We make laboratory instruments and sell them through dealers to clinical and research labs. Their customers fill 96-well plates by hand and ask for an enclosed bench-top liquid handling workstation that runs a whole method alone.

1. 150 machines a year. A premium product: reliability comes before price, but tooling must suit that number.
2. Eight probes that work at independent depths, spaced from 9 mm to at least 35 mm, drawing at least 400 µl at once. Also a 96-channel head that fills 200 µl tips.
3. The head picks up 96 tips together; allow 7 N a tip. Used tips are dropped unaided.
4. At least 20 positions for plates of 127.76 x 85.48 mm with wells on a 9 mm grid. Probes and head share at least 12. A shaker (168 x 220 mm) and a thermal cycler (168 x 306 mm) also stay on the deck.
5. Plates of up to 0.5 kg are moved between at least 12 positions, the shaker and the cycler.
6. Tips land within 0.5 mm of a well's middle.
7. Either tool crosses 1 m of deck in 2.5 s.
8. Probes find the liquid's surface and are washed between liquids. Waste runs to a bottle under the bench.
9. It stands on a 2000 x 900 mm bench and passes a clear 900 mm doorway. Height above the bench: 1200 mm closed, 1650 mm open. Loaded mass: 300 kg at most.
10. Supply: 230 V, 525 W. Labs have 6 bar air on 6 mm hose, and a PC with USB.
11. Opening any door, or pressing a stop button, cuts motion. Nothing may drop when power goes.
12. The deck is disinfected by ultraviolet light, with no direct light escaping.
13. A dealer's technician changes syringes and valves from the front with hand tools.

We have sheet metal, machining, welding, printing and coating in house, and suppliers for castings, mouldings, extrusions, gears, springs, rubber, glass and circuit boards.

The designer's answer:

## What the loads are

The heaviest job is picking up 96 tips: 96 x 7 N = 672 N, pressed down at any position on the deck. I rate the head's vertical drive at 800 N. Everything else is light. A probe presses a tip on with 25 N, and a plate weighs 5 N. The structure is therefore sized by the head, and the eight probes are a packing problem.

## One beam behind the deck

A bridge on front and rear rails would be stiffer, but its front rail would lie across the opening where people load plates. I hang both tools from one rear beam, a 50.8 x 152.4 mm aluminium tube with 6.35 mm walls, on two size 15 rails 100 mm apart.

The price is twist. With the head at the front row and mid-beam, 672 N at 596 mm gives 400 N·m. Half goes each way, so 200 N·m over 764 mm turns the tube about 2 mrad. That lifts the head about 1.2 mm while tips are pressed on. The tips centre themselves on cones, and the load is gone before pipetting starts.

The head's own boom is a solid 38.1 x 114.3 mm bar. It bends only about 0.1 mm over 525 mm at that load, and twists about 1 mrad because the head hangs 137 mm beside it.

A beam for each arm would double the rails, and the arms still could not pass each other over the deck. Both arms share the rails and one module 1 rack. Each travels 1066 mm when the other is parked, and polyurethane buffers stand between them and at the ends.

## Crossing the deck

A long belt for each arm would stretch and need its own path. A pinion on a fixed rack does not. The motor gives 1.2 N·m at standstill; through a 3:1 belt and a 15 mm pitch radius that is 1.2 x 3 / 0.015 = 240 N. I rate the drive at 150 N. The head arm, estimated at 34 kg, accelerates at 4.4 m/s² and covers 1 m at 500 mm/s in about 2.1 s. The probe arm runs at 600 mm/s.

## Eight probes at 9 mm

The stepper that a probe needs does not fit on a channel 9 mm wide; its 35 mm frame is four times too wide. The eight Z motors stay at the rear of the arm. Each turns a 4 mm square shaft, along which a brass pinion slides with its channel and drives a stainless rack. At an 8 mm pitch radius, 25 N needs 0.2 N·m of the motor's 0.3 N·m.

The channel blocks are 8.95 mm thick. Their rail runners are 34.7 mm long, so eight cannot share a rail. Four rails carry two channels each, and those two are four pitches apart: 36 mm at the closest, which leaves 1.3 mm.

A motor for each channel's spacing would add six more drives. Instead, one screw places the last channel, another the first, and a lazy-tongs linkage shares out the span from 9 to 40 mm a probe. Play would add up along the links, so every eye has a lined bush that grips its pivot by 0.02 mm. At 9 mm only 0.05 mm is left between blocks, which limits any error that remains.

Each probe has a 500 µl glass syringe on the front of a housing before the rear wall: 3.26 mm bore, 60 mm stroke. An acetal holder insulates the probe so that a capacitive board can sense liquid. In the last 7.8 mm of upward travel the block stops a sprung sleeve, which pushes the tip off.

## Ninety-six pistons on one plate

One plate moves 96 pistons of 3 mm diameter. Over 29 mm each displaces 7.07 x 29 = 205 µl. The pistons float in the plate and find their own O-rings in a reamed block. Driving the plate 14 mm below zero pushes a stripper plate down to the cones' ends, so ejection needs no drive of its own. The stripper is stepped to free 16 tips at a time: 300 N over 16 is up to 19 N each, less the friction of the piston seals, where all 96 together would get 3 N.

The head rises on a 12 x 4 mm ball screw. At 800 N and 90% efficiency it needs 0.57 N·m of the motor's 1.2 N·m. Two ribs on the Z plate carry the tip load from the block's sides up to the runners.

## Moving plates

A separate gripper arm would take a third place on the beam. I mount the gripper beside the head, with an air cylinder for its 100 mm lift and a small twin-handed screw for the jaws. Two pads at 20 N hold 0.5 kg if friction exceeds 4.9 / (2 x 20) = 0.12, or 0.13 as the arm accelerates.

## Enclosure, doors and ultraviolet

A hinged front door would sweep the space where the user stands. This one slides up 440 mm. It weighs 139 N, and four balancer tapes lift 152 N. Sprung pins hold it open and shut with 40 N, enough for the 25 N shortfall if one tape breaks.

The lamp sits in a folded shade whose rim is lower than every hood vent, so direct rays cannot reach them. The panes are UV-blocking acrylic.

## Making 150 a year

Moulded covers would need large tools for few parts. Covers, posts and nests are laser-cut and folded; tool plates are milled from aluminium; the base is welded steel tube under a 9.53 mm aluminium deck. Tooling pays in a few places, such as the door's extrusion and the pistons, which at 14,400 a year are cold headed and ground. Motors, rails, screws, valves, syringes and safety switches are bought.

## Cables, tubes and air

Each arm has a cable chain behind the beam, and a third chain follows the head along its boom. Driver boards ride on the arms, so the chains carry mainly 24 V and a CAN pair, with the probe tubes in one and air in the other. Each probe tube has a two-turn coil that pays out stroke and span. Wash bowls drain downhill to unions in the left side.

## Assembly and service

The base is welded and coated first, then takes deck, columns, beam and rails. Pumps, channels and the pipetting head are built on the bench. The arms go on before the enclosure closes round them. With the arms pushed aside, syringes unscrew from their valves at the front. A valve is screwed on from behind, so its pump is drawn forward first, after two front screws.

## Check against the brief

1. Volume and cost: processes suit 150 a year; not costed.
2. Channels: met; 9 to 40 mm (35 needed), 500 µl (400) and 205 µl (200).
3. Tips: drive force met at 800 N against 672 N. Seating with the beam's twist, and ejection, are to be tested.
4. Deck: met; 24 nests (20 needed), 16 of them shared (12), plus both modules. The head's front row lies exactly at the end of its travel, with no room to correct forward, and the probes have only 0.5 mm to spare at the rear row; both travels must grow before release. Without the front row, 12 are shared. A deep-well plate at either place on the shaker would foul a stowed gripper finger when the head picks up tips at one nest beside it; the finger must stow higher, or the controller bar that pick-up.
5. Plate moves: reach met for 16 nests (12 needed), the shaker and the cycler; the two left columns are out of the gripper's reach. Grip is to be tested.
6. 0.5 mm: not shown. A nest's 0.8 mm of play lets a plate lie 0.4 mm off lengthwise, where no spring centres it, and leaves 0.1 mm for all other errors. End springs must be added, then landing is to be tested.
7. Crossing: about 2.1 s by estimate; to be tested.
8. Sensing and washing: provided; to be tested. Waste: met by the layout, as it falls from unions 110 mm above the bench.
9. Size: met; 1731 mm wide (2000 allowed) and 852 mm deep (900, bench and doorway) over screw heads and handle, 1090 mm closed (1200), 1473 mm open (1650). Side doors need 690 mm to swing. Mass: 215 kg rated, about 246 kg estimated with modules and labware; to be weighed.
10. Power: to be tested. The supplies can deliver 525 W, so with their losses full output would exceed the limit, and the controller must stagger loads. The cycler's own supply is not counted; the buyer has yet to say whether 525 W includes it. Air and USB: met by a 6 mm union, a 7 bar regulator and a USB socket.
11. Safety: every door and the button open a two-channel loop that cuts the drives. The head has a brake, the gripper's valve closes, and a friction plunger holds each probe; holding is to be tested. The jaws' 5 x 2 mm screw locks itself only above a friction of about 0.15, so it needs a finer lead or a brake. The cycler's drawer is powered outside the loop and must be interlocked. The doors have no locks and the arms have no X brakes, so they coast briefly. Before release, a safety relay with delayed contacts must be added, so that the motors brake the arms before their power is cut; at 4.4 m/s² the head arm then stops from 500 mm/s in 0.11 s.
12. Ultraviolet: not met yet. Vents are shaded by geometry, but the lamp can shine straight down the open tip chute to the bench, and out through the gaps at the lower edges of the closed front and side doors. Before release those gaps need opaque strips, and the chute an opaque cover, fitted by hand for each disinfection, without which the lamp stays off. The remaining leakage, and the dose that reaches the deck, are to be measured. The model does not yet include the strips, the chute cover or the changes that items 4, 6 and 11 call for.
13. Service: met by the layout for syringes. Drawing a pump forward to change its valve needs slack in its leads and tubes; to be tested.

Two more weak spots remain. At 25 N a square shaft winds up about 0.3 mm at the rack, unseen by its encoder, so the controller must correct for it. The large pulley of each X drive also relies on one M4 set screw on a flat, which sees about 640 N at rated torque; this needs an endurance test.

design.py (build123d, millimetres) builds the pieces and their assembly, and ends with product, the parts list, where each made piece names the folder of its shop programs. Part 1 of 7:

FILE: design.py
import math
from collections import defaultdict
from contextlib import contextmanager

from build123d import *


def about(middle, size):
    return middle - size / 2, middle + size / 2


def grid(us, vs):
    return [(u, v) for u in us for v in vs]


def row(middle, pitch, count):
    return [middle + pitch * (k - (count - 1) / 2) for k in range(count)]


def square(centre, side):
    return grid(about(centre[0], side), about(centre[1], side))


# ---- Stock and standards
T05, T09, T12, T15, T19, T23, T30, T34 = 0.46, 0.91, 1.21, 1.52, 1.9, 2.28, 3.04, 3.42  # sheet gauges
P5, P6, P8, P10, P13, P16, P19, P25, P38 = 4.76, 6.35, 7.94, 9.53, 12.7, 15.88, 19.05, 25.4, 38.1  # plate
PITCH = {2.5: 0.45, 3: 0.5, 4: 0.7, 5: 0.8, 6: 1, 8: 1.25, 10: 1.5}
CLEARANCE = {2.5: 2.9, 3: 3.4, 4: 4.5, 5: 5.5, 6: 6.6, 8: 9}
KEY = {2.5: 2, 3: 2.5, 4: 3, 5: 4, 6: 5, 8: 6}
HEADS = {  # diameter and height
    "Cap": {2.5: (4.5, 2.5), 3: (5.5, 3), 4: (7, 4), 5: (8.5, 5), 6: (10, 6), 8: (13, 8)},
    "Button": {3: (5.7, 1.65), 4: (7.6, 2.2), 5: (9.5, 2.75)},
    "Flat": {3: (6.72, 1.86), 4: (8.96, 2.48), 5: (11.2, 3.1), 6: (13.44, 3.72)},
}
STANDARD = {"Cap": "ISO4762", "Button": "ISO7380", "Flat": "ISO10642", "Set": "ISO4026"}
GUIDES = {  # profile rails: rail width, height, hole pitch, screw, counterbore; carriage height, gap, width, length, hole grid, thread depth
    "15": (15, 15, 60, 4, 5.3, 28, 4.3, 34, 61.4, (26, 26), 5),
    "mini 15": (15, 10, 40, 3, 4.5, 16, 4, 32, 42.1, (20, 25), 4),
    "mini 12": (12, 8, 25, 3, 4.5, 13, 3, 27, 34.7, (15, 20), 3.5),
    "mini 9": (9, 6.5, 20, 3, 3.5, 10, 2, 20, 28.9, (10, 15), 3),
}
NEMA = {11: (28, 23, 2.5, 22), 14: (35.2, 26, 3, 22), 17: (42.3, 31, 3, 22), 23: (56.4, 47.14, 5, 38.1)}  # flange, bolt square, screw, pilot
SEAT, SEAT_PLAY, LEAD_IN = 1, 2, 0.3  # milled seats of rails: depth, and room beside the datum shoulder; chamfer at a bore's mouth
PLATE_L, PLATE_W, WELL = 127.76, 85.48, 9  # ANSI/SLAS microplate footprint and well pitch
SIDES = (-1, 1)

# ---- Base; its datum is the middle of the bench under the machine
BASE_X, BASE_FRONT, BASE_REAR, BASE_Z = 813, -382, 410, 82  # outside of the welded frame
TUBE_W, TUBE_H, TUBE_WALL = 25.4, 76.2, 3.175
FRAME_TOP, FRAME_IN = BASE_Z + TUBE_H, BASE_X - TUBE_W
FRONT_TUBE_Y, CROSS_X = -335, (-575, 0, 575)
DECK, DECK_FRONT = FRAME_TOP + P10, -332
FASCIA_Y, FASCIA_Z, APRON_Z = -388, 119, 140
SKIRT_Z, SKIRT_TOP, SKIRT_TOE, SKIRT_LONG = 3, 117, 40, 158
FOOT_WEB_Y, FOOT_SOLE_Z, FOOT_TOE_X, FOOT_HEEL_X, LEVELLER = -300, 9, 622, 548, (690, -324)
MAINS_SWITCH, STOP_BUTTON = (-600, 98), (0, 98)
FRAME_CABLE_Z, FRONT_CABLE_X, CROSS_CABLE_Y = 98, (MAINS_SWITCH[0], -60), 342  # cable holes through the tubes
CLIP_Y, CLIP_D, CLIP_T, CLIP_FACE = row(-40, 180, 3), 10, 1.2, CROSS_X[0] - TUBE_W / 2  # P-clips of the mains leads

# ---- Deck: nine columns of four positions, and the tip store beside them
COLUMNS, ROWS = row(18, 139, 9), row(-55, 130, 4)
NEST_SCREW_X = 45
STORE_X, STORE_REAR, STORE_FLOOR, STORE_TOP = (648, 782), 200, 126, 231
WASTE_X, WASTE_Y, WASTE_TOP = (-786, -702), (-295, 280), 225
CHUTE_X, CHUTE_Y, CHUTE_TOP = (-698, -618), (96, 192), 297
BOWL_X, BOWL_Y, BOWL_H, BOWL_LONG = -654, (-200, -10), 63.5, 180
SHAKER, CYCLER, READER = (190, -165), (365, -110), (480, 205)
BIN, BIN_RIM, BIN_DEEP, TIP_TRAY_RIM, TIP_TRAY_DEEP, PAN_FLANGE, PAN_WALL = (226, 135), (265, 162), 150, (176, 108), 65, 12, 0.7  # EN 631 pans GN 1/4 and GN 1/9
DECK_CABLE_HOLE, DRAIN_Z, DRAIN_LONG, BARB_LONG = (-640, 372), 110, 36, 24

# ---- Rear columns and beam
BEAM_Y, BEAM_Z, BEAM_HALF, BEAM_WALL = (321, 371.8), (497, 649.4), 785, 6.35
COLUMN_X, WALL_Y, COLUMN_HOLE = (764, 764 + P19), 312, (342, 240)
HOUSING_X, HOUSING_Y, HOUSING_TOP = (-674, 218), 250, 434
SERVICE_X, SERVICE_Z = (-668, -385), (180, 426)
TRAY_X, TRAY_Y, TRAY_TOP = (-600, 610), (316, 398), 352

# ---- Enclosure
POST_IN, POST_DEEP, POST_Z = 787, 50, (118, 986)
POST_BLOCK = {"front": 47.625, "rear": 22.225}
POST_OUT = {end: BASE_X + thick + T23 for end, thick in POST_BLOCK.items()}
POST_FACE, BACK_FACE = BASE_FRONT - T23, BASE_REAR + T23
POST_SLOT_X = 812
ROOF_EDGE, ROOF_Z, HEADER_TOP, LIGHT_FACE = 950, 990, 1029, -360
HOOD_TOP, HOOD_X, HOOD_FRONT, HOOD_REAR = 1083.5, (730, 815), (-245, -357), (275, 386)  # underside; edges at the top and at the foot
HOOD_FLANGE, HOOD_SEAM = (28, 23), 1.2
LIGHT_Z, LIGHT_LONG, LIGHT_SIZE = 973, 1566, 14
UV_Y, UV_LONG, UV_TOP = -140, 900, HOOD_TOP + T15 - T09
SHADE_LONG, SHADE_W, SHADE_LOW = 924, 130, 993  # the shade's rim lies lower than every vent of the hood
BAR_Z = (583, 658)
GUSSET_X, GUSSET_Z, GUSSET_SLOPE = (POST_IN + 1, POST_SLOT_X), (555, 680), 14
PANE_T, PANE_OUT, SIDE_PANE_Y, SIDE_PANE_Z = P5, POST_OUT["rear"], (-330, 360), (172, 982)
SIDE_MID, SIDE_TUBE, SIDE_WALL = (sum(SIDE_PANE_Y) / 2, sum(SIDE_PANE_Z) / 2), 19.05, 2  # a side door's welded frame
SIDE_FRAME_X, SIDE_STILE_Y = (PANE_OUT - PANE_T - SIDE_TUBE, PANE_OUT - PANE_T), about(SIDE_MID[0], 660)
HINGE_Y, HINGE_Z = SIDE_PANE_Y[1] + 1, about(SIDE_MID[1], 560)
REAR_PANE_HALF, REAR_PANE_Y, REAR_PANE_Z = 794, (BACK_FACE + T19, BACK_FACE + T19 + PANE_T), (660, 974)
REAR_HALF, TRANSOM_Z, TRANSOM_D, TRANSOM_LIP, TRANSOM_POST = 807, (612, REAR_PANE_Z[0]), 14, 10, 40  # the glazing bar between rear pane and rear cover
LATCH, LATCH_X = (SIDE_STILE_Y[0], SIDE_MID[1]), SIDE_FRAME_X[0] - 8  # half way up the free stile, and where magnet and switch meet

# ---- Door, raised
DOOR_HALF, DOOR_Z, DOOR_TRAVEL = 856, (560, 1473), 440
STILE_W, STILE_D, GROOVE_DEEP = 32, 19, 8
DOOR_BACK = POST_FACE - 13
DOOR_FRONT = DOOR_BACK - STILE_D
SLIDE_X, SLIDE_Z, SLIDER_Z, SLIDER_LONG = 833, (146, 652), 612, 54
DOOR_PANE_Y, HANDLE_Z, HANDLE_LONG = (DOOR_FRONT + 3.7, DOOR_FRONT + 3.7 + PANE_T), 653, 1530
SHOE_Z, BALANCER, BALANCER_EYE = 855, (848, 915), (852, 680)
DETENT, DETENT_FACE, DETENT_PIN, DIMPLE_D = (843, (sum(DOOR_Z) - DOOR_TRAVEL) / 2), DOOR_BACK + 1.2, 4, 4.2  # a sprung pin in each post finds a dimple in the stile, open and shut
TAPE_Y = (DOOR_BACK + 1, DOOR_BACK + 2.4)  # four tapes lift 152 N against the door's 139; the detents hold 40 N, and 25 N are left if a tape breaks
KEY_IN, KEY_W, KEY_LONG = 3, 17, 80  # corner keys

# ---- X axis: two rails on the beam's face and one rack on its top, shared by both arms
X_RAIL_Y, X_RAIL_Z, X_RAIL_LONG, RACK_FOOT = BEAM_Y[0] + SEAT, (523, 623), 1480, BEAM_Z[1] - SEAT
CARRIAGE_Y = (X_RAIL_Y - GUIDES["15"][5] - P13, X_RAIL_Y - GUIDES["15"][5])
RACK_Y, RACK_SIZE, RACK_LONG, X_MODULE, X_TEETH, X_BACKLASH = 353, 12.7, 1500, 1, 30, 0.05
RACK_LINE = RACK_FOOT + RACK_SIZE - X_MODULE
PINION_Z = RACK_LINE + X_MODULE * X_TEETH / 2
BELT_PITCH, BELT_W, PULLEY_TEETH, X_BELT_TEETH, Z_BELT_TEETH = 3, 9, (20, 60), 92, 68  # HTD 3M
PULLEY_HUB, PULLEY_LONG, PULLEY_MID = 7.5, 20.2, 13.85
BELT_SLIDE = (6, 2)  # how far a motor slides toward the other pulley, and away from it
DRIVE_Y = (318, 318 + P5)  # the drive's plate
DRIVE_BEARING_Y, DRIVE_PULLEY_Y, BEARING_SEAT = 345, 297, 21.98  # N7 for a 608 bearing
PINION_FACE, PINION_FLAT = about(RACK_Y - DRIVE_PULLEY_Y, 12), (3.5, 8)
X_BUFFER_D, X_BUFFER_H, X_BUFFER_STUD = 20, 20, 10  # 700 N/mm: it takes an arm at full speed, with its drive pushing, in 4.3 mm
X_BUFFER_Y, X_BUFFER_Z, X_STOP_X, X_STOP_BAR, STRIKER_LONG = BEAM_Y[0] - 12, sum(X_RAIL_Z) / 2, (725, 783), 22.225, 40  # stops and strikers lie between the rails
CHAIN_Y, CHAIN_W, CHAIN_H, CHAIN_Z = 392, 30, 20, (BEAM_Z[0] + 3, 660)  # X cable chains: middle, section, bottom and top
PROBE_X, HEAD_X = -595, 62  # where the arms stand
PROBE_X_RANGE, HEAD_X_RANGE = (-55, 1011), (-531, 535)  # each from its end stop to the other arm, parked at the far end
ARM_BUFFER, ARM_POST = (CARRIAGE_Y[1] - P13 / 2, X_BUFFER_Z), 50  # the buffer between the arms, and its post
X_STRIKE = X_STOP_X[0] - X_BUFFER_H  # an end buffer's face
STRIKER_X = {"probe": STRIKER_LONG / 2 - X_STRIKE - PROBE_X - PROBE_X_RANGE[0], "head": X_STRIKE - STRIKER_LONG / 2 - HEAD_X - HEAD_X_RANGE[1]}
DRIVE_X = {"probe": -189 * math.pi * X_MODULE, "head": 34 * math.pi * X_MODULE}  # each pinion stands over a tooth gap
CHAIN_ARM_X = 58
CHAIN_FIX_X = {"probe": -45, "head": 45}

# ---- Rear wall and what it carries
DUCT_Y, DUCT_Z, DUCT_X, DUCT_PORT = 285, (474, 496), (-762, 783), (5, 485)
DUCT_COILS, COIL_D = row(646.5, 61, 4), 33
VENT, VENT_HOLE = (407, 218), 9
REGULATOR, WASH_PUMP, WASH_VALVE, BULKHEAD, MANIFOLD = (724, 362), (-716, 436), (-708, 383), (-706, 309), (-347, 387)
ELBOW_TURN, ELBOW_HIGH, ELBOW_LONG = 155, 25, 16  # the manifold's inlet lies along the wall, behind the head's reach
FAN, INLET, DATA_PORT, CYCLER_PORT, AIR_PORT, LIQUID_PORT = (400, 380), (660, 280), (-500, 220), (690, 195), (710, 300), (-700, 230)  # in the rear cover
WASH_HOLE, AIR_HOLES, DECK_LEADS = (-740, 250), ((704, 200), (674, 200)), (630, DECK + 12)
PRESSURE_SWITCH, PRESSURE_PORT_Z = (520, sum(BEAM_Y) / 2), BEAM_Z[0] - 18  # under the beam, in the line from the regulator
PUMP_SLOT = (520, 44, [(-53, 378)])  # for the leads of the pumps
SUPPLY_X, LOGIC_X, SUPPLY_Y = (222, 452), (465, 594), 332
BOARD_L, BOARD_W, BOARD_T, BOARD_RADIUS, BOARD_HOLES, STANDOFF, TALL_STANDOFF = 160, 90, 1.6, 3, (150, 80), 8, 25
DRIVER_AXES_X, SENSING_X = row(0, 28, 5), row(0, 17, 8)  # channels on the boards
# First pins of the boards' keyed sockets, from the board's middle, right and down; a channel's are from its own middle
INLET_PLUG, CAN_PLUGS, USB_PLUG, SENSING_PLUG = (-64, 31), ((18, 39), (30, 39)), (22, 22), (-1, -38)
MAIN_PLUGS = {"inlet": (-64, 37), "contactors": (42, 37), "coils": (9.5, -10), "reader": (24, -10), "input": grid(row(-67, 10, 2), [-10]), "loop": grid(row(-27, 12, 5), [-10]),
              "output": grid(row(-19.25, 14, 7), [-38]), "drives": grid([66], row(-2, 12, 5))}
DRIVER_PLUGS = {name: [(x + u, v) for x in DRIVER_AXES_X] for name, (u, v) in (("motor", (-3.75, -38)), ("encoder", (-11.3, 9)), ("home", (-0.2, 9)), ("valve", (9, 9)))}
CONTACTORS, CONTACTOR_HOLES, CONTACTOR_TERMINAL = grid(row(-324, 52, 2), [300]), (35, 50), (15, 45)
CLINCH_HOLE = 5.4  # for an M4 self-clinching nut
TRAY_BOARDS = {"Main board": [(-470, 300)], "Driver board": [(-180, 300), (60, 300)]}

# ---- Syringe pumps; the datum of each is on the bench under its syringe's axis
PUMP_X, PUMP_W, PUMP_Z, PUMP_FACE = row(-53, 64.5, 8), 64, (178, 428), HOUSING_Y - P6
VALVE_Z, SYRINGE_Y, SYRINGE_Z, PLUNGER_Z, PUMP_STROKE = 387, 231, (283, 370), 268, 60
PUMP_SCREW_Y, PUMP_SHELF, PUMP_RAIL_X, PUMP_LEAD = 277, 325, 20, 8
PUMP_CARRIAGE_Z = (262, 262 + 25.4)

# ---- Nests and labware; a nest's datum is the middle of its position on the deck
POCKET_L, POCKET_W, NEST_FLOOR, TAB_H, TAB_W, TAB_X, TAB_Y = PLATE_L + 0.8, PLATE_W + 0.8, T05 + T15, 29, 26, 48, 28
NEST_SEAT, TAB_LEAN = NEST_FLOOR + T34, 6  # labware stands above the bends, between tabs that lean out as a lead-in
RISER_WALL = 3.175
RISER_H, BOX_H, WAFER_H, LID_H, PLATE_H, DEEP_H, TROUGH_H = 50.8, 42, 8, 6, 14.35, 44, 31
MODULE_H = {"Shaker": 36, "Thermal cycler": 44}
TIPS, LIDDED = ("Tip box", "Blue tip wafer"), ("Tip box", "Box lid")
LAYOUT = {  # what stands at each position, by column, from the front row back
    0: [("Deep-well plate", "White plate"), ("Tip box", "Black tip wafer"), ("Tip box", "Black tip wafer"), ("Tip box", "White plate")],
    1: [("Trough",), ("Trough", "Trough"), TIPS, TIPS],
    2: [("Trough",), TIPS, LIDDED, LIDDED],
    3: [("Blue plate", "PCR plate"), TIPS, TIPS, TIPS],
    4: [LIDDED, TIPS, TIPS, TIPS],
    8: [LIDDED] * 4,
}
RAISED = ((0, 2), (0, 3))

# ---- Probe arm; its datum is on the bench under the plane of the probes
ARM_X, ARM_Z, ARM_FRONT, ARM_REAR = (-130, 69), (505, 757), -341, 249  # outside of the covers
ARM_SEAM_X, ARM_STEP_Z, ROD_SLOT = (19, 55), 600, 32
BOX_X, BOX_Y, BOX_TOP = (-105, 100), (250, 400), 903
SPINE_X, STAY_X, FRAME_Z = (ARM_X[0] + T15, ARM_X[0] + T15 + P16), (ARM_X[1] - T15 - P10, ARM_X[1] - T15), (507, ARM_Z[1] - T15)
FRONT_PLATE_Y, MOTOR_PLATE_Y, PROBE_RUNNER_X = (ARM_FRONT, ARM_FRONT + P13), (222, 222 + P8), (-50, 20)
LAST_PROBE_Y, PROBE_PITCH, PITCH_RANGE, PROBE_Y_RANGE, PROBE_Z_RANGE = 165, 10, (9, 40), (-393, 7), (-208, 9)
PROBE_Y = [LAST_PROBE_Y - PROBE_PITCH * k for k in range(7, -1, -1)]
Z_MODULE, Z_TEETH, Z_BACKLASH, SHAFT_X, SHAFT_SQUARE, SQUARE_HOLE = 0.8, 20, 0.04, 19, 4, 4.06
RACK_STEP, RACK_PITCH_X = math.pi * Z_MODULE, SHAFT_X - Z_MODULE * Z_TEETH / 2
SHAFT_Z = row(637, 15 * RACK_STEP, 4)  # a whole number of teeth apart
RACK_GAPS = [SHAFT_Z[0] + k * RACK_STEP for k in range(-8, int((SHAFT_Z[3] - SHAFT_Z[0] - PROBE_Z_RANGE[0]) / RACK_STEP) + 5)]
SHAFTS = grid(about(0, 2 * SHAFT_X), SHAFT_Z)
BLOCK_HALF, BLOCK_T, BLOCK_Z, BLOCK_LAND = 46, WELL - 0.05, (540, 735), 23  # at the wells' pitch the blocks close up like gauge blocks
NOSE_Z, NOTCH, DRAG_X = 516, (24, 708), 3.3  # the block's nose, and its corner with the drag plunger
PROBE_RAIL_Z, PROBE_RAIL_Y, PROBE_RAIL_LONG = row(sum(BLOCK_Z) / 2, 54, 4), -61, 510  # two channels run on each rail
CARRIER_FOOT, CARRIER_W, CARRIER_H, NUT_REACH = 9, 25, 27, 27
RACK_D, RACK_X, RACK_Z, TUBE_D = 6, -8.8, (470, 943), 5
BUSH_WALL, BUSH_LONG, DRAG_Z = 0.5, 10, 718  # rack and tube run in polymer bushes at both ends of the block
HOLDER_X, HOLDER_Z, HOLDER_T, HORN_W = (-23, 12), (452, 490), 8.6, 5
PORT_Z, PORT_FLOOR, PASSAGE, SEAL_FLOOR, TAG_T = 466, 5, 1.5, 461.3, 0.5
ADAPTER_Z, CONE_LONG, NEEDLE_Z = (398, SEAL_FLOOR - 0.8), 6, 378
EJECTOR_X, EJECTOR_TOP, EJECTOR_LOW = -17, HOLDER_Z[0] - TAG_T - 4.7, 405
EJECTOR_WIRE, EJECTOR_COIL, EJECTOR_SPRING_Z = 0.4, 5.4, (HOLDER_Z[1], EJECTOR_TOP + 65)
EJECTOR_STROKE = round(EJECTOR_SPRING_Z[1] + 3 + PROBE_Z_RANGE[1] - NOSE_Z, 1)  # the nose stops its rod in the last of the upward stroke
POCKET_D, POCKET_FLOOR, KEEPER_T, HUB_D = 19, -2.2, 1.2, 8
Z_FACE = (POCKET_FLOOR + 0.1, BLOCK_T / 2 - KEEPER_T - 0.1)
SLEEVE_X, SLEEVE_Z, LEFT_LOOP_X = {-1: -100, 1: 62.5}, {-1: 522, 1: 572}, -62  # ways of the tubes
SLACK_COIL, SLACK_D, SLACK_TURNS = (37, 522), 28, 2  # each probe's tube is heat-set in a coil inside the arm, which pays out the Z stroke and the span
LINK_ARM, LINK_W, LINK_X, LINK_Z = 22, 8, BLOCK_HALF + 4, sum(BLOCK_Z) / 2  # lazy tongs
PIVOT_D, LINK_EYE, PIVOT_GRIP = 3.96, 5, 0.02  # the tongs would multiply any play, so every eye has a lined bush that is tight on its pivot
Y_SCREW, SPAN_SCREW, Y_LEAD = (-72, PROBE_RAIL_Z[0] + NUT_REACH), (-72, PROBE_RAIL_Z[3] - NUT_REACH), 25  # one sets the last channel, one the first
COUPLER_Y, SHAFT_Y = (200, 224), (-335.5, 209.8)

# ---- Head arm; its datum is on the bench under the head's middle, and the head's own datum lies at HEAD_Y
HEAD_Y, HEAD_Y_RANGE, HEAD_STROKE, PISTON_RANGE, LIFT_STROKE, JAW_STROKE = -250, (0, 395), 180, (-14, 29), 100, 12
HEAD_HALF, HEAD_FRONT, HEAD_Z, CROWN_HALF, CROWN_TOP = 104, -100, (445, 806), 98, 973.5  # outside of the covers
CROWN_SEAM_Y = HEAD_FRONT + 24
BOOM_OUT, BOOM_Z, TRAY_Z = 179, (503, 714), 690
Y_PLATE_X, Y_PLATE_LOW, Y_RUNNERS, HEAD_RUNNER_X = (HEAD_HALF - T15 - P10, HEAD_HALF - T15), 502, (-25, 55), (20, 103)
Y_RAIL_X, HEAD_PLATE_X, HEAD_PLATE_Y = Y_PLATE_X[1] + 16, -12, (CARRIAGE_Y[1] - P19, CARRIAGE_Y[1])
BOOM_X, BOOM_BEAM_Z, BOOM_FRONT, Y_RAIL_Z = (Y_RAIL_X - SEAT, Y_RAIL_X - SEAT + P38), (505, 619.3), -335, (523, 602)
BOOM_SCREW, BOOM_LEAD, MOUNT_Y, NUT_ARM_Y = (147.5, 650.5), 20, (-228, 240), (52, 52 + P19)
Y_CHAIN_X, Y_CHAIN_W, Y_CHAIN_H, Y_CHAIN_TOP, Y_CHAIN_RUNS = 150.5, 35, 25, 854, (235, 12)
Z_PLATE_Y, Z_RAIL_X, Z_RUNNERS = (50, 50 + P10), 45, (665, 785)
BACK_Y = (Z_PLATE_Y[1] + 16, Z_PLATE_Y[1] + 16 + P13)
Z_SCREW_Y, Z_LEAD, Z_NUT_Z, Z_BEARING_Z = 22, 4, (800, 825.4), (862, 893.75)
Z_RING, Z_SEAT, Z_SHIM, Z_LOCK_NUT = 8, 25.98, 0.5, 5  # two 7000 bearings in an N7 seat
CHANNELS = grid(row(0, WELL, 12), row(0, WELL, 8))
BARREL_HALF, BARREL_FRONT, BARREL_Z, MANDREL_TIP = 62, -48, (410, 460.8), 391
PISTON_D, PISTON_LOW, PISTON_PLATE_Z, BRIDGE_Z = 3, 429.5, (478.5, 478.5 + P8), (545, 545 + P13)
PISTON_RODS, STRIP_RODS, STRIP_SPRING_Z, PISTON_LEAD = grid([0], about(0, 83)), grid(about(0, 113), [0]), (435, 475), 2
STRIP_WIRE, STRIP_COIL, PISTON_HEAD, PAD_T = 0.6, 6.4, 1.95, 2
SEAL_SEAT, SEAL_DEEP = 4.55, 1.4  # gland of a 3 x 1 O-ring, finished to +-0.01: 15 to 29% of squeeze over the cord's tolerance
STRIP_STEP, STRIP_BEVEL, STRIP_STUD = 0.5, 3.5, 4
PISTON_SENSOR, Z_SENSOR, JAW_SENSOR, SENSOR_GAP = (35, -41), (57.5, 797), (166, -54), 0.85  # home switches, and their gap to steel
CYLINDER, LIFT_WALL_X, LIFT_RUNNER_Z, LIFT_FOOT_Z = (66, -70), (BARREL_HALF, BARREL_HALF + P10), 642, 492
RIB_Z, RIB_DEEP = (447, 825), (86, 63.5, 20)  # the Z plate's ribs: their ends, and their depth at the foot, in the middle and at the top
LIFT_SENSORS = grid([8], (LIFT_RUNNER_Z + 7, LIFT_RUNNER_Z - LIFT_STROKE - 7))  # gripper up, gripper down
JAW_RAIL_X, JAW_SCREW, JAW_Y, JAW_LEAD, JAW_WALL_Y = 158, (116, 470), (35, 35 + P19), 2, (10, 10 + P6)
FINGER_X, FINGER_W, FINGER_LOW, GRIPPER_HALF, GRIPPER_LOW = 135.5, 35, 404, 66, 429


# ================================ Modelling features ================================
# An axis is "x", "y" or "z"; a point across it is (y, z), (x, z) or (x, y); a span is two limits along it.
# The pieces of a module are drawn about that module's datum.
CUT = Mode.SUBTRACT
WAYS = {"+x": (1, 0, 0), "-x": (-1, 0, 0), "+y": (0, 1, 0), "-y": (0, -1, 0), "+z": (0, 0, 1), "-z": (0, 0, -1)}


def spot(axis, across, along):
    u, v = across
    return Vector({"x": (along, u, v), "y": (u, along, v), "z": (u, v, along)}[axis])


def pose(origin, up="+z", along=None):
    """A place whose z points `up` and whose x points `along`."""
    along = along or ("+y" if up[1] == "x" else "+x")
    return Plane(Vector(origin), x_dir=WAYS[along], z_dir=WAYS[up]).location


def pad(axis, sketch, span, mode=Mode.ADD):
    """Extrudes a sketch along an axis between two limits."""
    low, high = sorted(span)
    plane = {"x": Plane.YZ.offset(low), "y": Plane.XZ.offset(-low), "z": Plane.XY.offset(low)}[axis]
    extrude(plane * sketch, amount=high - low, dir=WAYS["+" + axis], mode=mode)


def prism(axis, corners, span, mode=Mode.ADD, radius=0, only=()):
    """Extrudes a polygon whose corners, or those numbered in `only`, are rounded."""
    with BuildSketch(mode=Mode.PRIVATE) as shape:
        Polygon(*corners, align=None)
        if radius:
            fillet([v for v in shape.vertices() if not only or any(math.dist(corners[k], (v.X, v.Y)) < 0.01 for k in only)], radius)
    pad(axis, shape.sketch, span, mode)


def panel(axis, us, vs, span, mode=Mode.ADD, radius=0):
    prism(axis, [(us[0], vs[0]), (us[1], vs[0]), (us[1], vs[1]), (us[0], vs[1])], span, mode, radius)


def block(xs, ys, zs, mode=Mode.ADD):
    panel("z", xs, ys, zs, mode)


def boss(axis, d, centres, span, mode=Mode.ADD):
    with BuildSketch(mode=Mode.PRIVATE) as rounds:
        with Locations(*centres):
            Circle(d / 2)
    pad(axis, rounds.sketch, span, mode)


def bore(axis, d, centres, span):
    boss(axis, d, centres, span, CUT)


def polygons(axis, sides, flats, centres, span, mode=Mode.ADD, turn=0):
    with BuildSketch(mode=Mode.PRIVATE) as shapes:
        with Locations(*centres):
            RegularPolygon(flats / 2, sides, major_radius=False, rotation=turn)
    pad(axis, shapes.sketch, span, mode)


def slot_field(length, width, centres, turn=0):
    with BuildSketch(mode=Mode.PRIVATE) as field:
        with Locations(*centres):
            SlotOverall(length, width, rotation=turn)
    return field.sketch


def turned(profile, mode=Mode.ADD):
    """Revolves (radius, z) corners about z."""
    with BuildSketch(Plane.XZ, mode=Mode.PRIVATE) as half:
        Polygon(*profile, align=None)
    revolve(half.sketch, Axis.Z, mode=mode)


def sleeve(inner, outer, length, edge=0.3):
    """A bush or, with no bore, a pin, from z = 0, with lead-in chamfers."""
    turned([(inner / 2, 0), (outer / 2 - edge, 0), (outer / 2, edge), (outer / 2, length - edge), (outer / 2 - edge, length), (inner / 2, length)])


def box_section(axis, us, vs, wall, span):
    panel(axis, us, vs, span, radius=wall / 2)
    panel(axis, (min(us) + wall, max(us) - wall), (min(vs) + wall, max(vs) - wall), span, CUT)


def fold(axis, path, t, *spans):
    """Folded sheet with an inner radius of t. The path runs on the outside of its first bend; one span, or one for each corner."""
    spans = spans * len(path) if len(spans) == 1 else spans
    corners, along = [spot(axis, p, 0) for p in path], Vector(WAYS["+" + axis])
    ways = [(b - a).normalized() for a, b in zip(corners, corners[1:])]
    hand = ways[0].cross(ways[1]).normalized()
    normals = [hand.cross(way) for way in ways]
    setback, solids = [0] * len(path), []
    for k in range(1, len(path) - 1):
        inward = ways[k - 1].cross(ways[k]).dot(hand) > 0
        radius = 2 * t if inward else -t
        setback[k] = abs(radius) * math.tan(math.radians(ways[k - 1].get_angle(ways[k]) / 2))
        centre = corners[k] - ways[k - 1] * setback[k] + normals[k - 1] * radius + along * spans[k][0]
        rays = (normals[k - 1], (normals[k - 1] + normals[k]).normalized(), normals[k])
        near, far = ([centre - ray * r for ray in rays] for r in (radius, radius - t))
        rim = [Edge.make_three_point_arc(*near), Edge.make_line(near[2], far[2]), Edge.make_three_point_arc(*far[::-1]), Edge.make_line(far[0], near[0])]
        solids.append(Solid.extrude(Face(Wire(rim)), along * (spans[k][1] - spans[k][0])))
    for k, way in enumerate(ways):
        a, b = corners[k] + way * setback[k], corners[k + 1] - way * setback[k + 1]
        rim = [a + along * spans[k][0], b + along * spans[k + 1][0], b + along * spans[k + 1][1], a + along * spans[k][1]]
        solids.append(Solid.extrude(Face(Wire.make_polygon(rim)), normals[k] * t))
    add(solids)


def handed(side):
    """Pieces are drawn for the right side; the left one is their mirror image."""
    if side < 0:
        mirror(about=Plane.YZ, mode=Mode.REPLACE)


def involute(module, teeth, backlash):
    """The outline of a spur gear of 20 degrees, with a tooth on +x."""
    pitch, angle = module * teeth / 2, math.radians(20)
    base, root, tip = pitch * math.cos(angle), pitch - 1.25 * module, pitch + module

    def flank(r, middle, side):
        slope = math.acos(min(base / r, 1))
        half = (math.pi * module / 2 - backlash) / (2 * pitch) + math.tan(angle) - angle - math.tan(slope) + slope
        return Vector(r, 0).rotate(Axis.Z, math.degrees(middle + side * half))

    radii, edges = (max(base, root + 0.2 * module), pitch, tip), []
    for k in range(teeth):
        middle, following = (2 * math.pi * n / teeth for n in (k, k + 1))
        up, down = ([flank(r, middle, side) for r in radii] for side in SIDES)
        edges += [Edge.make_line(flank(root, middle, -1), up[0]), Edge.make_three_point_arc(*up), Edge.make_line(up[2], down[2]), Edge.make_three_point_arc(*down[::-1]),
                  Edge.make_line(down[0], flank(root, middle, 1)), Edge.make_line(flank(root, middle, 1), flank(root, following, -1))]
    return Face(Wire(edges))


def rack_teeth(module, gaps, line, backlash, addendum):
    """The toothed edge of a rack whose pitch line is v = line and whose teeth point to +v."""
    half, slope = (math.pi * module / 2 + backlash) / 2, math.tan(math.radians(20))
    gap = [(side * (half + h * slope), line + h) for side, h in ((-1, addendum), (-1, -1.25 * module), (1, -1.25 * module), (1, addendum))]
    return [(middle + u, v) for middle in gaps for u, v in gap]


def outline(corners):
    return Face(Wire.make_polygon(corners))


class Screws:
    """Like screws whose heads lie on the side `way` of the face at `level`, or dowels that end there."""

    def __init__(self, kind, d, length, way, level, centres):
        self.kind, self.d, self.length, self.way, self.level, self.centres = kind, d, length, way, level, list(centres)
        self.axis, self.out = way[1], -1 if way[0] == "-" else 1
        self.places = [pose(spot(self.axis, c, level), way) for c in self.centres]

    def mirrored(self):
        if self.axis == "x":
            return Screws(self.kind, self.d, self.length, "+x" if self.out < 0 else "-x", -self.level, self.centres)
        return Screws(self.kind, self.d, self.length, self.way, self.level, [(-u, v) for u, v in self.centres])

    def moved(self, x):
        return Screws(self.kind, self.d, self.length, self.way, self.level, [(u + x, v) for u, v in self.centres])

    def diagonal(self):
        return Screws(self.kind, self.d, self.length, self.way, self.level, self.centres[::3])

    def both(self):
        return self, self.mirrored()


def holes(patterns, profile):
    """A hole at every screw; `profile` gives its (radius, z) corners, with z out of the face."""
    drills = []
    for s in patterns:
        with BuildPart(mode=Mode.PRIVATE) as drill:
            corners = profile(s)
            turned([(0, corners[0][1]), *corners, (0, corners[-1][1])])
        drills += [place * drill.solid() for place in s.places]
    add(drills, mode=CUT)


def clear(*patterns, sunk=0, play=0):
    """Clearance holes; countersunk for flat heads, counterbored `sunk` deep for others."""
    def profile(s):
        r, head = (CLEARANCE[s.d] + play) / 2, HEADS[s.kind][s.d][0] / 2
        if s.kind == "Flat":
            return [(r, -s.length), (r, r - head - 0.04), (head + 0.04, 0)]
        return [(r, -s.length), (r, 0)] + [(head + 0.5, 0), (head + 0.5, sunk)] * bool(sunk)

    holes(patterns, profile)


def tap(*patterns, through=0):
    """Tapped holes, three and a half pitches deeper than the screws reach, or `through` deeper still."""
    holes(patterns, lambda s: [(s.d / 2, -s.length - 3.5 * PITCH[s.d] - through), (s.d / 2, 0)])


def ream(*patterns):
    """Dowel holes, with room for the reamer's lead behind the dowels."""
    holes(patterns, lambda s: [(s.d / 2, -s.length - 3), (s.d / 2, 0)])


def lead_in(d, way, level, centres):
    """Chamfers the mouths of bores in the face that looks `way`."""
    holes([Screws("Dowel", d, 0, way, level, centres)], lambda s: [(d / 2, -LEAD_IN), (d / 2 + LEAD_IN, 0)])


def seat_limits(middle, width):
    """Across a rail's seat: the lower edge is the shoulder that the rail is pushed against."""
    return middle - width / 2, middle + width / 2 + SEAT_PLAY


def motor_slots(axis, centre, screws, toward, span):
    """A belt drive's motor slides toward the other pulley to take the belt, and away from it to tension it."""
    shift = toward * (BELT_SLIDE[0] - BELT_SLIDE[1]) / 2
    for d, centres in ((NEMA[23][3] + 0.4, [centre]), (CLEARANCE[screws.d], screws.centres)):
        pad(axis, slot_field(d + sum(BELT_SLIDE), d, [(u, v + shift) for u, v in centres], 90), span, CUT)


class Guide:
    """A profile rail whose underside lies at `seat`, with its screws in every second hole."""

    def __init__(self, size, length, seat, up, along, screw):
        self.size, self.length, self.seat, self.up, self.along = size, length, Vector(seat), up, along
        self.width, self.high, pitch, self.d, self.sink, self.top, self.gap, self.wide, self.long, self.grid, self.deep = GUIDES[size]
        self.holes = row(0, pitch, int((length - 10) // pitch) + 1)
        self.place = pose(seat, up, along)
        used = self.holes[::2] + self.holes[-1:] * (1 - len(self.holes) % 2)
        self.screws = self.pattern("Cap", screw, self.high - self.sink, [(u, 0) for u in used])

    def pattern(self, kind, length, height, centres):
        points = [tuple((self.place * Pos(u, v, height)).position) for u, v in centres]
        k = "xyz".index(self.up[1])
        return Screws(kind, self.d, length, self.up, points[0][k], [p[:k] + p[k + 1:] for p in points])

    def offset(self, at):
        return at - self.seat.dot(Vector(WAYS[self.along]))

    def carriage(self, at):
        return self.place * Pos(self.offset(at), 0, 0)

    def carriage_screws(self, stations, kind, length, grip):
        return self.pattern(kind, length, self.top + grip, [c for at in stations for c in grid(about(self.offset(at), self.grid[0]), about(0, self.grid[1]))])


# ================================ Screw patterns ================================
# ---- Base; patterns with a left twin are given for the right side
FRONT_TUBE_MID, REAR_TUBE_MID, SIDE_TUBE_MID = FRONT_TUBE_Y + TUBE_W / 2, BASE_REAR - TUBE_W / 2, BASE_X - TUBE_W / 2
BASE_MID_Y = (BASE_FRONT + BASE_REAR) / 2
HALF_TURN = Pos(0, 2 * BASE_MID_Y, 0) * Rot(0, 0, 180)  # carries a front corner to the rear one across from it


def to_rear(s):
    """The twin of a front corner's pattern at the rear corner of the same side."""
    if s.axis == "y":
        return Screws(s.kind, s.d, s.length, "+y", 2 * BASE_MID_Y - s.level, s.centres)
    return Screws(s.kind, s.d, s.length, s.way, s.level, [(2 * BASE_MID_Y - u, v) if s.axis == "x" else (u, 2 * BASE_MID_Y - v) for u, v in s.centres])


DECK_SIDE_SCREWS = Screws("Flat", 5, 16, "+z", DECK, grid([SIDE_TUBE_MID], row(BASE_MID_Y, 300, 3)))
DECK_CROSS_SCREWS = Screws("Flat", 5, 16, "+z", DECK, grid(CROSS_X, (-185, 205)))
DECK_REAR_SCREWS = Screws("Flat", 5, 16, "+z", DECK, grid(row(0, 480, 4), [REAR_TUBE_MID + 6]))
APRON_SCREWS = Screws("Button", 4, 16, "+z", DECK + T15, grid(row(0, 300, 5), [FRONT_TUBE_MID]))
SKIN_SCREWS = Screws("Button", 4, 8, "-z", BASE_Z - T15, grid(row(0, 460, 4), [FRONT_TUBE_MID]))
FOOT_SCREWS = Screws("Cap", 6, 12, "-z", BASE_Z - P5, grid((SIDE_TUBE_MID, CROSS_X[2]), (-280, -260)))
SKIRT_SIDE_SCREWS = Screws("Button", 4, 8, "+x", BASE_X + T15, grid((-360, -270), [101]))
SKIRT_FACE_SCREWS = Screws("Button", 3, 6, "-y", BASE_FRONT - T15, [(718, 101)])
COLUMN_SCREWS = Screws("Cap", 8, 50, "-z", FRAME_TOP - P25, grid([sum(COLUMN_X) / 2], (324, 348, 372)))
BEAM_SCREWS = Screws("Cap", 8, 40, "+y", BASE_REAR - 9, grid([sum(COLUMN_X) / 2], (520, 573, 626)))
NEST_HOLES = [(x + side * NEST_SCREW_X, y) for x, y in grid(COLUMNS, ROWS) for side in SIDES if abs(x - BIN[0]) > BIN_RIM[0] / 2 or abs(y - BIN[1]) > BIN_RIM[1] / 2]
HOUSING_SCREWS = Screws("Button", 4, 10, "+z", DECK + T19, grid((-600, -400, 208), [HOUSING_Y - 12]))
TRAY_SCREWS = Screws("Button", 4, 10, "+z", DECK + T15, grid((-560, -180, 200, 560), [TRAY_Y[1] - 18]))
WASTE_SCREWS = Screws("Button", 4, 10, "+z", DECK + T12, grid(about(sum(WASTE_X) / 2, 56), (WASTE_Y[0] - 11, WASTE_Y[1] + 11)))
CHUTE_SCREWS = Screws("Cap", 4, 12, "+z", DECK + 4, grid([sum(CHUTE_X) / 2], (CHUTE_Y[0] - 6, CHUTE_Y[1] + 6)))
BOWL_SCREWS = Screws("Cap", 4, 20, "-z", FRAME_TOP, [(BOWL_X, y + side * 60) for y in BOWL_Y for side in SIDES])
STORE_FRONT_SCREWS = Screws("Button", 4, 8, "+y", FRONT_TUBE_Y + TUBE_W + T15, grid(about(sum(STORE_X) / 2, 90), [144]))
STORE_REAR_SCREWS = Screws("Button", 4, 10, "+z", DECK + T15, grid(about(sum(STORE_X) / 2, 90), [STORE_REAR + 12]))
MODULE_SCREWS = Screws("Cap", 4, 12, "+z", DECK + 4, [(x + side * 78, y + side * 95) for x, y in (SHAKER, CYCLER) for side in SIDES] + grid(about(READER[0], 72), [READER[1]]))

# ---- Enclosure
POST_BLOCK_Y = BASE_FRONT + 22
POST_BLOCK_SCREWS = {"front": Screws("Cap", 6, 45, "+x", BASE_X + 39, grid([POST_BLOCK_Y], (129, 147))), "rear": to_rear(Screws("Cap", 6, 20, "+x", BASE_X + 14, grid([POST_BLOCK_Y], (129, 147))))}
POST_SCREWS = {"front": Screws("Button", 5, 12, "+x", POST_OUT["front"], grid([POST_BLOCK_Y], (168, 200))), "rear": to_rear(Screws("Button", 5, 12, "+x", POST_OUT["rear"], grid([POST_BLOCK_Y], (168, 200))))}
BAR_SCREWS = Screws("Button", 4, 8, "-y", POST_FACE - 2 * T15, grid([800], (597, 628)))
HEADER_SCREWS = Screws("Button", 4, 8, "-y", POST_FACE - T19, grid((800, 846), [964]))
SIDE_RAIL_SCREWS = Screws("Button", 4, 8, "-x", POST_IN - T19, grid((-346, 376), (959, 975)))
REAR_RAIL_SCREWS = Screws("Button", 4, 8, "+y", BACK_FACE + T19, grid((800, 824), [966]))
HOOD_FRONT_SCREWS = Screws("Button", 4, 8, "+z", ROOF_Z + T15, grid(row(0, 480, 4), [-372]))
HOOD_REAR_SCREWS = Screws("Button", 4, 8, "+z", ROOF_Z + T15, grid(row(0, 480, 4), [400]))
HOOD_SIDE_SCREWS = Screws("Button", 4, 8, "+z", ROOF_Z + T15, grid([828], row(BASE_MID_Y, 500, 2)))
LID_SCREWS = Screws("Cap", 3, 6, "+z", HOOD_TOP + 2 * T15, grid((-630, -450, -225, 0, 225, 450, 630), [HOOD_FRONT[0] + 14]) + grid(row(0, 630, 3), [HOOD_REAR[0] - 14]))
LIGHT_SCREWS = Screws("Button", 3, 6, "+y", LIGHT_FACE + T19, grid(row(0, 700, 3), [LIGHT_Z]))
UV_SCREWS = Screws("Button", 3, 8, "+z", HOOD_TOP + 2 * T15, grid(about(0, 700), [UV_Y]))
REAR_PANE_SCREWS = Screws("Button", 4, 10, "+y", REAR_PANE_Y[1], grid(row(0, 250, 7), [REAR_PANE_Z[1] - 12]))
TRANSOM_SCREWS = Screws("Button", 4, 8, "+y", BACK_FACE + T19, grid([799], about(sum(TRANSOM_Z) / 2, 24)))
TRANSOM_POST_SCREWS = Screws("Button", 4, 8, "+y", TRANSOM_SCREWS.level, [(0, TRANSOM_SCREWS.centres[0][1])])  # between the bends of the two X chains
COVER_FLANGE_SCREWS = Screws("Button", 3, 6, "-z", TRANSOM_Z[0] - T15, grid(row(0, 300, 5), [BACK_FACE + 9]))
REAR_COVER_SCREWS = Screws("Button", 4, 8, "+y", BACK_FACE + T15, grid([799], (230, 410, 590)))
SLIDE_SCREWS = Screws("Button", 4, 6, "-y", POST_FACE - 2, grid([SLIDE_X], row(373, 62, 8)))
SLIDER_SCREWS = Screws("Flat", 4, 14, "+y", POST_FACE - 5, grid([SLIDE_X], about(SLIDER_Z, 30)))
SHOE_SCREWS = Screws("Button", 4, 12, "+y", BASE_FRONT, grid([SLIDE_X], about(SHOE_Z, 24)))
DOOR_STOP_SCREWS = Screws("Cap", 5, 12, "+y", BASE_FRONT, [(SLIDE_X, SLIDER_Z + SLIDER_LONG / 2 + 2.5)])
DOOR_BUFFER = (SLIDE_X, SLIDER_Z - SLIDER_LONG / 2 - DOOR_TRAVEL - 11)
DOOR_SENSOR, DOOR_SENSOR_Y, DOOR_SENSOR_LONG = (BALANCER_EYE[0], 222), DOOR_BACK + 7, 36
DOOR_TARGET = (DOOR_SENSOR[0], DOOR_SENSOR[1] + DOOR_TRAVEL)
BALANCER_SCREWS = Screws("Button", 4, 8, "-y", POST_FACE, grid([BALANCER[0]], about(BALANCER[1], 40)))
EYE_SCREWS = Screws("Button", 3, 6, "+y", DOOR_BACK + 3, [BALANCER_EYE])
HANDLE_SCREWS = Screws("Button", 4, 12, "+y", DOOR_PANE_Y[1], grid(row(0, 480, 4), [HANDLE_Z]))
HINGE_POST_SCREWS = Screws("Button", 4, 8, "+x", PANE_OUT + 2, [(HINGE_Y + 16, z + side * 14) for z in HINGE_Z for side in SIDES])
HINGE_PANE_SCREWS = Screws("Button", 4, 30, "+x", PANE_OUT + 2, [(HINGE_Y - 16, z + side * 14) for z in HINGE_Z for side in SIDES])
SIDE_PANE_SCREWS = Screws("Button", 4, 8, "+x", PANE_OUT, grid(row(SIDE_MID[0], 250, 3), (SIDE_PANE_Z[0] + SIDE_TUBE / 2, SIDE_PANE_Z[1] - SIDE_TUBE / 2))
                          + grid(SIDE_STILE_Y[:1], about(SIDE_MID[1], 440)) + [(SIDE_STILE_Y[1], SIDE_MID[1])])
LATCH_SCREWS = Screws("Cap", 4, 12, "+x", POST_IN + 12, grid([LATCH[0]], about(LATCH[1], 30)))
STRIKE_SCREWS = Screws("Button", 4, 30, "+x", PANE_OUT, LATCH_SCREWS.centres)
KNOB_SCREWS = Screws("Button", 4, 12, "-x", PANE_OUT - PANE_T, [(LATCH[0] + 24, LATCH[1])])

# ---- X axis
def belt_centres(teeth, small, large):
    """The distance between two pulleys that a belt of so many teeth fits."""
    r1, r2, centres = small * BELT_PITCH / (2 * math.pi), large * BELT_PITCH / (2 * math.pi), 70
    for _ in range(20):
        lean = math.asin((r2 - r1) / centres)
        centres = (teeth * BELT_PITCH - r2 * (math.pi + 2 * lean) - r1 * (math.pi - 2 * lean)) / (2 * math.cos(lean))
    return centres


X_GUIDES = [Guide("15", X_RAIL_LONG, (0, X_RAIL_Y, z), "-y", "+x", 16) for z in X_RAIL_Z]
RACK_SCREWS = Screws("Cap", 4, 14, "+z", RACK_FOOT + 6.5, grid(row(0, 240, 7), [RACK_Y]))
X_MOTOR_Z = PINION_Z + belt_centres(X_BELT_TEETH, *PULLEY_TEETH)
X_MOTOR_SCREWS = Screws("Cap", 5, 20, "+y", DRIVE_Y[1] + 5, square((0, X_MOTOR_Z), NEMA[23][1]))
PULLEY_SCREWS = Screws("Set", 4, 4, "+y", 7.5, [(0, PULLEY_HUB / 2)])
HOUSING_RING = Screws("Flat", 3, 12, "-y", DRIVE_Y[0], square((0, PINION_Z), 21))
DRIVE_SCREWS = Screws("Cap", 5, 40, "+y", DRIVE_Y[1], grid(about(0, 78), (714, 782)))
CHAIN_ARM_SCREWS = Screws("Cap", 4, 8, "+y", DRIVE_Y[1] + T23, grid(about(CHAIN_ARM_X, 14), [690]))
CHAIN_END_SCREWS = Screws("Button", 4, 10, "+z", CHAIN_Z[1] + 8 + T23, grid([CHAIN_ARM_X], about(CHAIN_Y, 16)))
CHAIN_TRAY_SCREWS = Screws("Button", 4, 8, "+y", BEAM_Y[1] + T15, grid(row(0, 470, 4), [BEAM_Z[0] + 40]))
CHAIN_FIX_SCREWS = {arm: Screws("Button", 4, 6, "-z", CHAIN_Z[0] - T15, grid([x], about(CHAIN_Y, 16))) for arm, x in CHAIN_FIX_X.items()}
X_STOP_SCREWS = Screws("Cap", 6, 25, "-y", BEAM_Y[0] - X_STOP_BAR + 6.5, grid((750, 772), [X_BUFFER_Z]))
STRIKER_SCREWS = Screws("Cap", 6, 25, "+y", CARRIAGE_Y[1] + 16, grid(about(0, 20), [X_BUFFER_Z]))
X_SENSOR, X_HOME = (X_STRIKE - 8, X_BUFFER_Z + 9), CARRIAGE_Y[1] + P25 + SENSOR_GAP  # the switches sit in the beam's wall, and the strikers pass in front of them

# ---- Rear wall
WALL_FACE = WALL_Y - T12
WALL_SCREWS = Screws("Button", 4, 10, "-y", WALL_FACE, grid([sum(COLUMN_X) / 2], (215, 300, 385, 450)))
DUCT_SCREWS = Screws("Button", 3, 6, "+y", WALL_Y, grid(row(0, 470, 4), [sum(DUCT_Z) / 2 + 2]))
REGULATOR_SCREWS = Screws("Button", 4, 8, "+y", WALL_Y, grid(about(REGULATOR[0], 24), [REGULATOR[1]]))
PRESSURE_SWITCH_SCREWS = Screws("Cap", 4, 10, "-z", BEAM_Z[0] - 3, grid([PRESSURE_SWITCH[0]], about(PRESSURE_SWITCH[1], 28)))
WASH_PUMP_SCREWS = Screws("Button", 3, 6, "+y", WALL_Y, grid(about(WASH_PUMP[0], 48), [WASH_PUMP[1]]))
WASH_VALVE_SCREWS = Screws("Button", 3, 6, "+y", WALL_Y, [(x + side * 10, z) for x, z in (WASH_VALVE, BULKHEAD) for side in SIDES])
MANIFOLD_SCREWS = Screws("Button", 3, 8, "+y", HOUSING_Y + T19, grid(about(MANIFOLD[0], 20), [MANIFOLD[1]]))

SERVICE_SCREWS = Screws("Button", 3, 6, "-y", HOUSING_Y - T15, grid((SERVICE_X[0] + 8, SERVICE_X[1] - 8), (SERVICE_Z[0] + 8, SERVICE_Z[1] - 8)))
TRUNKING_SCREWS = Screws("Button", 3, 6, "-z", HOUSING_TOP - T19, grid((-380, 190), [HOUSING_Y + 14]))
SUPPLY_SCREWS = Screws("Button", 3, 6, "-z", DECK, grid((SUPPLY_X[0] + 40, SUPPLY_X[1] - 40, LOGIC_X[0] + 25, LOGIC_X[1] - 25), [SUPPLY_Y + 15]))
CONTACTOR_SCREWS = Screws("Button", 4, 10, "+y", TRAY_Y[0] + T15 + 5, [(x + side * CONTACTOR_HOLES[0] / 2, z + side * CONTACTOR_HOLES[1] / 2) for x, z in CONTACTORS for side in SIDES])
CLIP_SCREWS = Screws("Button", 4, 8, "-x", CLIP_FACE - 2 * CLIP_T, grid(CLIP_Y, [FRAME_CABLE_Z + 13]))
EARTH_STUDS = {  # each screw and the metal that it grips, which is masked from paint round it
    "cover": (Screws("Button", 4, 10, "+y", BACK_FACE + T15, [(620, INLET[1])]), T15),
    "tray": (Screws("Button", 4, 10, "-y", TRAY_Y[0], [(180, 200)]), T15),
    "frame": (Screws("Cap", 4, 35, "+x", CLIP_FACE + TUBE_W, [(260, 125)]), TUBE_W),
    "skin": (Screws("Button", 4, 10, "-z", BASE_Z - T15, [(-560, -360)]), T15),
}
EARTH_STACK = (("Toothed washer", 0.8), ("Earth tag", 1), ("Nut M4", 3.2))
FAN_SCREWS = Screws("Button", 4, 10, "+y", BACK_FACE + T15, square(FAN, 71.5))
INLET_SCREWS = Screws("Button", 3, 8, "+y", BACK_FACE + T15 + 3, grid(about(INLET[0], 40), [INLET[1]]))
BOARD_CORNERS = grid(about(0, BOARD_HOLES[0]), about(0, BOARD_HOLES[1]))
BOARD_SCREWS = Screws("Button", 3, 6, "+z", BOARD_T, BOARD_CORNERS)

# ---- Syringe pump
PUMP_GUIDE = Guide("mini 9", 100, (PUMP_RAIL_X, HOUSING_Y, 243), "+y", "+z", 8)
PUMP_RUNNER_Z, PUMP_CARRIAGE_Y = 275, (HOUSING_Y + PUMP_GUIDE.top, HOUSING_Y + PUMP_GUIDE.top + 27.5)
PUMP_RUNNER_SCREWS = PUMP_GUIDE.carriage_screws([PUMP_RUNNER_Z], "Cap", 30, 27.5).diagonal()
PUMP_BRACKET_SCREWS = Screws("Cap", 4, 10, "+y", HOUSING_Y + P5, grid(about(0, 12), [PUMP_SHELF - 12]))
PUMP_MOTOR_SCREWS = Screws("Cap", 3, 8, "-z", PUMP_SHELF, square((0, PUMP_SCREW_Y), NEMA[17][1])).diagonal()
PUMP_NUT_SCREWS = Screws("Cap", 3, 30, "-z", PUMP_CARRIAGE_Z[0], grid(about(0, 16), [PUMP_SCREW_Y]))
VALVE_SCREWS = Screws("Cap", 3, 12, "+y", HOUSING_Y, grid(about(0, 32), [VALVE_Z + 8]))
PLUNGER_SCREWS = Screws("Cap", 3, 35, "-y", SYRINGE_Y - 2.5, [(0, PLUNGER_Z)])
PUMP_FACE_SCREWS = Screws("Flat", 4, 10, "-y", PUMP_FACE, grid([0], (PUMP_Z[0] + 6, PUMP_Z[1] - 8)))
PUMP_SENSOR = (-26, PUMP_SCREW_Y + 2)  # beside the motor, so that its lead leaves the tail upward
PUMP_FLAG = Screws("Dowel", 5, 24, "+z", PUMP_CARRIAGE_Z[1] + 16, [PUMP_SENSOR])  # the steel target of the home switch
PUMP_HOME = PUMP_FLAG.level + SENSOR_GAP

# ---- Nest
NEST_SCREWS = Screws("Flat", 4, 12, "+z", NEST_SEAT, grid(about(0, 2 * NEST_SCREW_X), [0]))
RISER_SCREWS = Screws("Button", 4, 12, "+z", RISER_WALL - RISER_H, grid(about(0, 40), [0]))

# ---- Probe arm
PROBE_X_SCREWS = [guide.carriage_screws(PROBE_RUNNER_X, "Cap", 12, P13 - 4.5) for guide in X_GUIDES]
PROBE_GUIDES = [Guide("mini 12", PROBE_RAIL_LONG, (SPINE_X[1] - SEAT, PROBE_RAIL_Y, z), "+x", "+y", 8) for z in PROBE_RAIL_Z]
CARRIER_X = SPINE_X[1] - SEAT + PROBE_GUIDES[0].top  # a carrier's datum is on its rail's level, in the plane of its channel
CARRIER_RUNNER_SCREWS = Screws("Cap", 3, 12, "+x", CARRIER_X + CARRIER_FOOT, grid(*(about(0, pitch) for pitch in PROBE_GUIDES[0].grid)))
CARRIER_SCREWS = Screws("Cap", 4, 60, "-x", CARRIER_X + 4.5, grid([0], about(0, 16)))
BLOCK_SCREWS = [Screws("Cap", 4, 60, "-x", CARRIER_SCREWS.level, [(y, z + level) for y, z in CARRIER_SCREWS.centres for level in PROBE_RAIL_Z[first::2]]) for first in (0, 1)]
PIVOT_SCREWS = Screws("Cap", 3, 5, "+x", BLOCK_HALF, [(0, LINK_Z)])
Y_NUT_SCREWS = Screws("Cap", 3, 10, "+y", BLOCK_T / 2 + 5, grid(about(Y_SCREW[0], 22), [NUT_REACH]))
Y_FLAG = Screws("Dowel", 5, 35, "+y", 35 - BLOCK_T / 2, [(Y_SCREW[0], 0)])  # the steel target of the home switch
Y_SENSOR, Y_HOME = (Y_SCREW[0], PROBE_RAIL_Z[0]), LAST_PROBE_Y + PROBE_Y_RANGE[1] + Y_FLAG.level + SENSOR_GAP
Y_MOTOR_SCREWS = Screws("Cap", 3, 12, "-y", MOTOR_PLATE_Y[0], square(Y_SCREW, NEMA[17][1]) + square(SPAN_SCREW, NEMA[17][1]))
Z_MOTOR_SCREWS = Screws("Cap", 3, 12, "-y", MOTOR_PLATE_Y[0], [c for at in SHAFTS for c in square(at, NEMA[14][1])[::3]])
PLATE_MIDDLES = (sum(FRONT_PLATE_Y) / 2, sum(MOTOR_PLATE_Y) / 2)
SPINE_SCREWS = [Screws("Flat", 4, 25, "-x", SPINE_X[0], grid([y], (543, 640, 735))) for y in PLATE_MIDDLES]
SPINE_DOWELS = [Screws("Dowel", 5, 24, "-x", SPINE_X[0], grid([y], (572, 703))) for y in PLATE_MIDDLES]
STAY_SCREWS = [Screws("Flat", 4, 20, "+x", STAY_X[1], grid([y], (517, 537))) for y in PLATE_MIDDLES]
ARM_ROOT_SCREWS = Screws("Cap", 5, 25, "+y", CARRIAGE_Y[1], grid([sum(SPINE_X) / 2], (520, 590, 670, 740)) + grid([sum(STAY_X) / 2], (519, 545)))
COVER_TOP_SCREWS = {side: Screws("Button", 3, 8, "+z", ARM_Z[1], grid([x], PLATE_MIDDLES)) for side, x in ((-1, -70), (1, 32))}
COVER_SIDE_SCREWS = {side: Screws("Button", 3, 8, "-x" if side < 0 else "+x", ARM_X[side > 0], grid((-280, 170), [527])) for side in SIDES}
NOSE_SCREWS = Screws("Button", 3, 8, "-y", ARM_FRONT - T15, [(-100, 516), (-100, 745), (10, 516), (42, 745)])
STRIP_SCREWS = Screws("Button", 3, 8, "-y", ARM_FRONT - T15, [(28, 516), (50, 580)])
BOX_SCREWS = [Screws("Button", 4, 10, "-x", BOX_X[0], grid([sum(CARRIAGE_Y) / 2], (769, 789))), Screws("Button", 4, 10, "+x", BOX_X[1], grid([sum(CARRIAGE_Y) / 2], (700, 789)))]
BOX_BACK_SCREWS = [Screws("Button", 3, 6, way, x, grid([BOX_Y[1] - 15], (815, 885))) for way, x in zip(("-x", "+x"), BOX_X)]
BOX_BOARD = (sum(BOX_X) / 2, 850)
HOLDER_PINS = Screws("Dowel", 2, 8, "+y", 4, grid((RACK_X, 0), [481]))
COUPLER_SCREWS = Screws("Set", 3, 4, "+y", 6, [(0, 8)])

# ---- Head arm
HEAD_X_SCREWS = [guide.carriage_screws(HEAD_RUNNER_X, "Cap", 12, P13 - 4.5) for guide in X_GUIDES]
BOOM_ROOT_SCREWS = Screws("Cap", 8, 35, "+y", CARRIAGE_Y[1], grid([BOOM_X[0] + 10], (550, 596)) + grid([BOOM_X[1] - 9], (516, 608)))
BOOM_DOWELS = Screws("Dowel", 6, 30, "+y", CARRIAGE_Y[1], grid([BOOM_X[1] - 9], (530, 594)))
BOOM_GUIDES = [Guide("mini 15", 560, (Y_RAIL_X, -35, z), "-x", "+y", 12) for z in Y_RAIL_Z]
Y_RUNNER_SCREWS = [Guide("mini 15", 560, (Y_RAIL_X, 0, z), "-x", "+y", 12).carriage_screws(Y_RUNNERS, "Cap", 10, P10 - 3) for z in Y_RAIL_Z]
MOUNT_SCREWS = [Screws("Cap", 5, 25, "+x", BOOM_OUT - T15 - 6, grid([y + P13 / 2], (560, 604))) for y in MOUNT_Y]
BOOM_MOTOR_SCREWS = Screws("Cap", 5, 16, "-y", MOUNT_Y[0] - 5, square(BOOM_SCREW, NEMA[23][1]))
BOOM_COVER_SCREWS = Screws("Button", 3, 8, "+x", BOOM_OUT, grid([y + P13 / 2 for y in MOUNT_Y], (582, 636)))
BOOM_TRAY_SCREWS = Screws("Button", 4, 8, "+z", TRAY_Z, grid((122.5, 173), [y + P13 / 2 for y in MOUNT_Y]))
BOOM_SENSOR = (BOOM_SCREW[0], BOOM_SCREW[1] + 16.5)
BOOM_SOCKET, BOOM_HOME_HOLE = (BOOM_SCREW[0], MOUNT_Y[0] - 71.5), (BOOM_SCREW[0], MOUNT_Y[1] + 24)
Y_CHAIN_BEND = HEAD_Y + BACK_Y[1] - 8 - Y_CHAIN_RUNS[1]
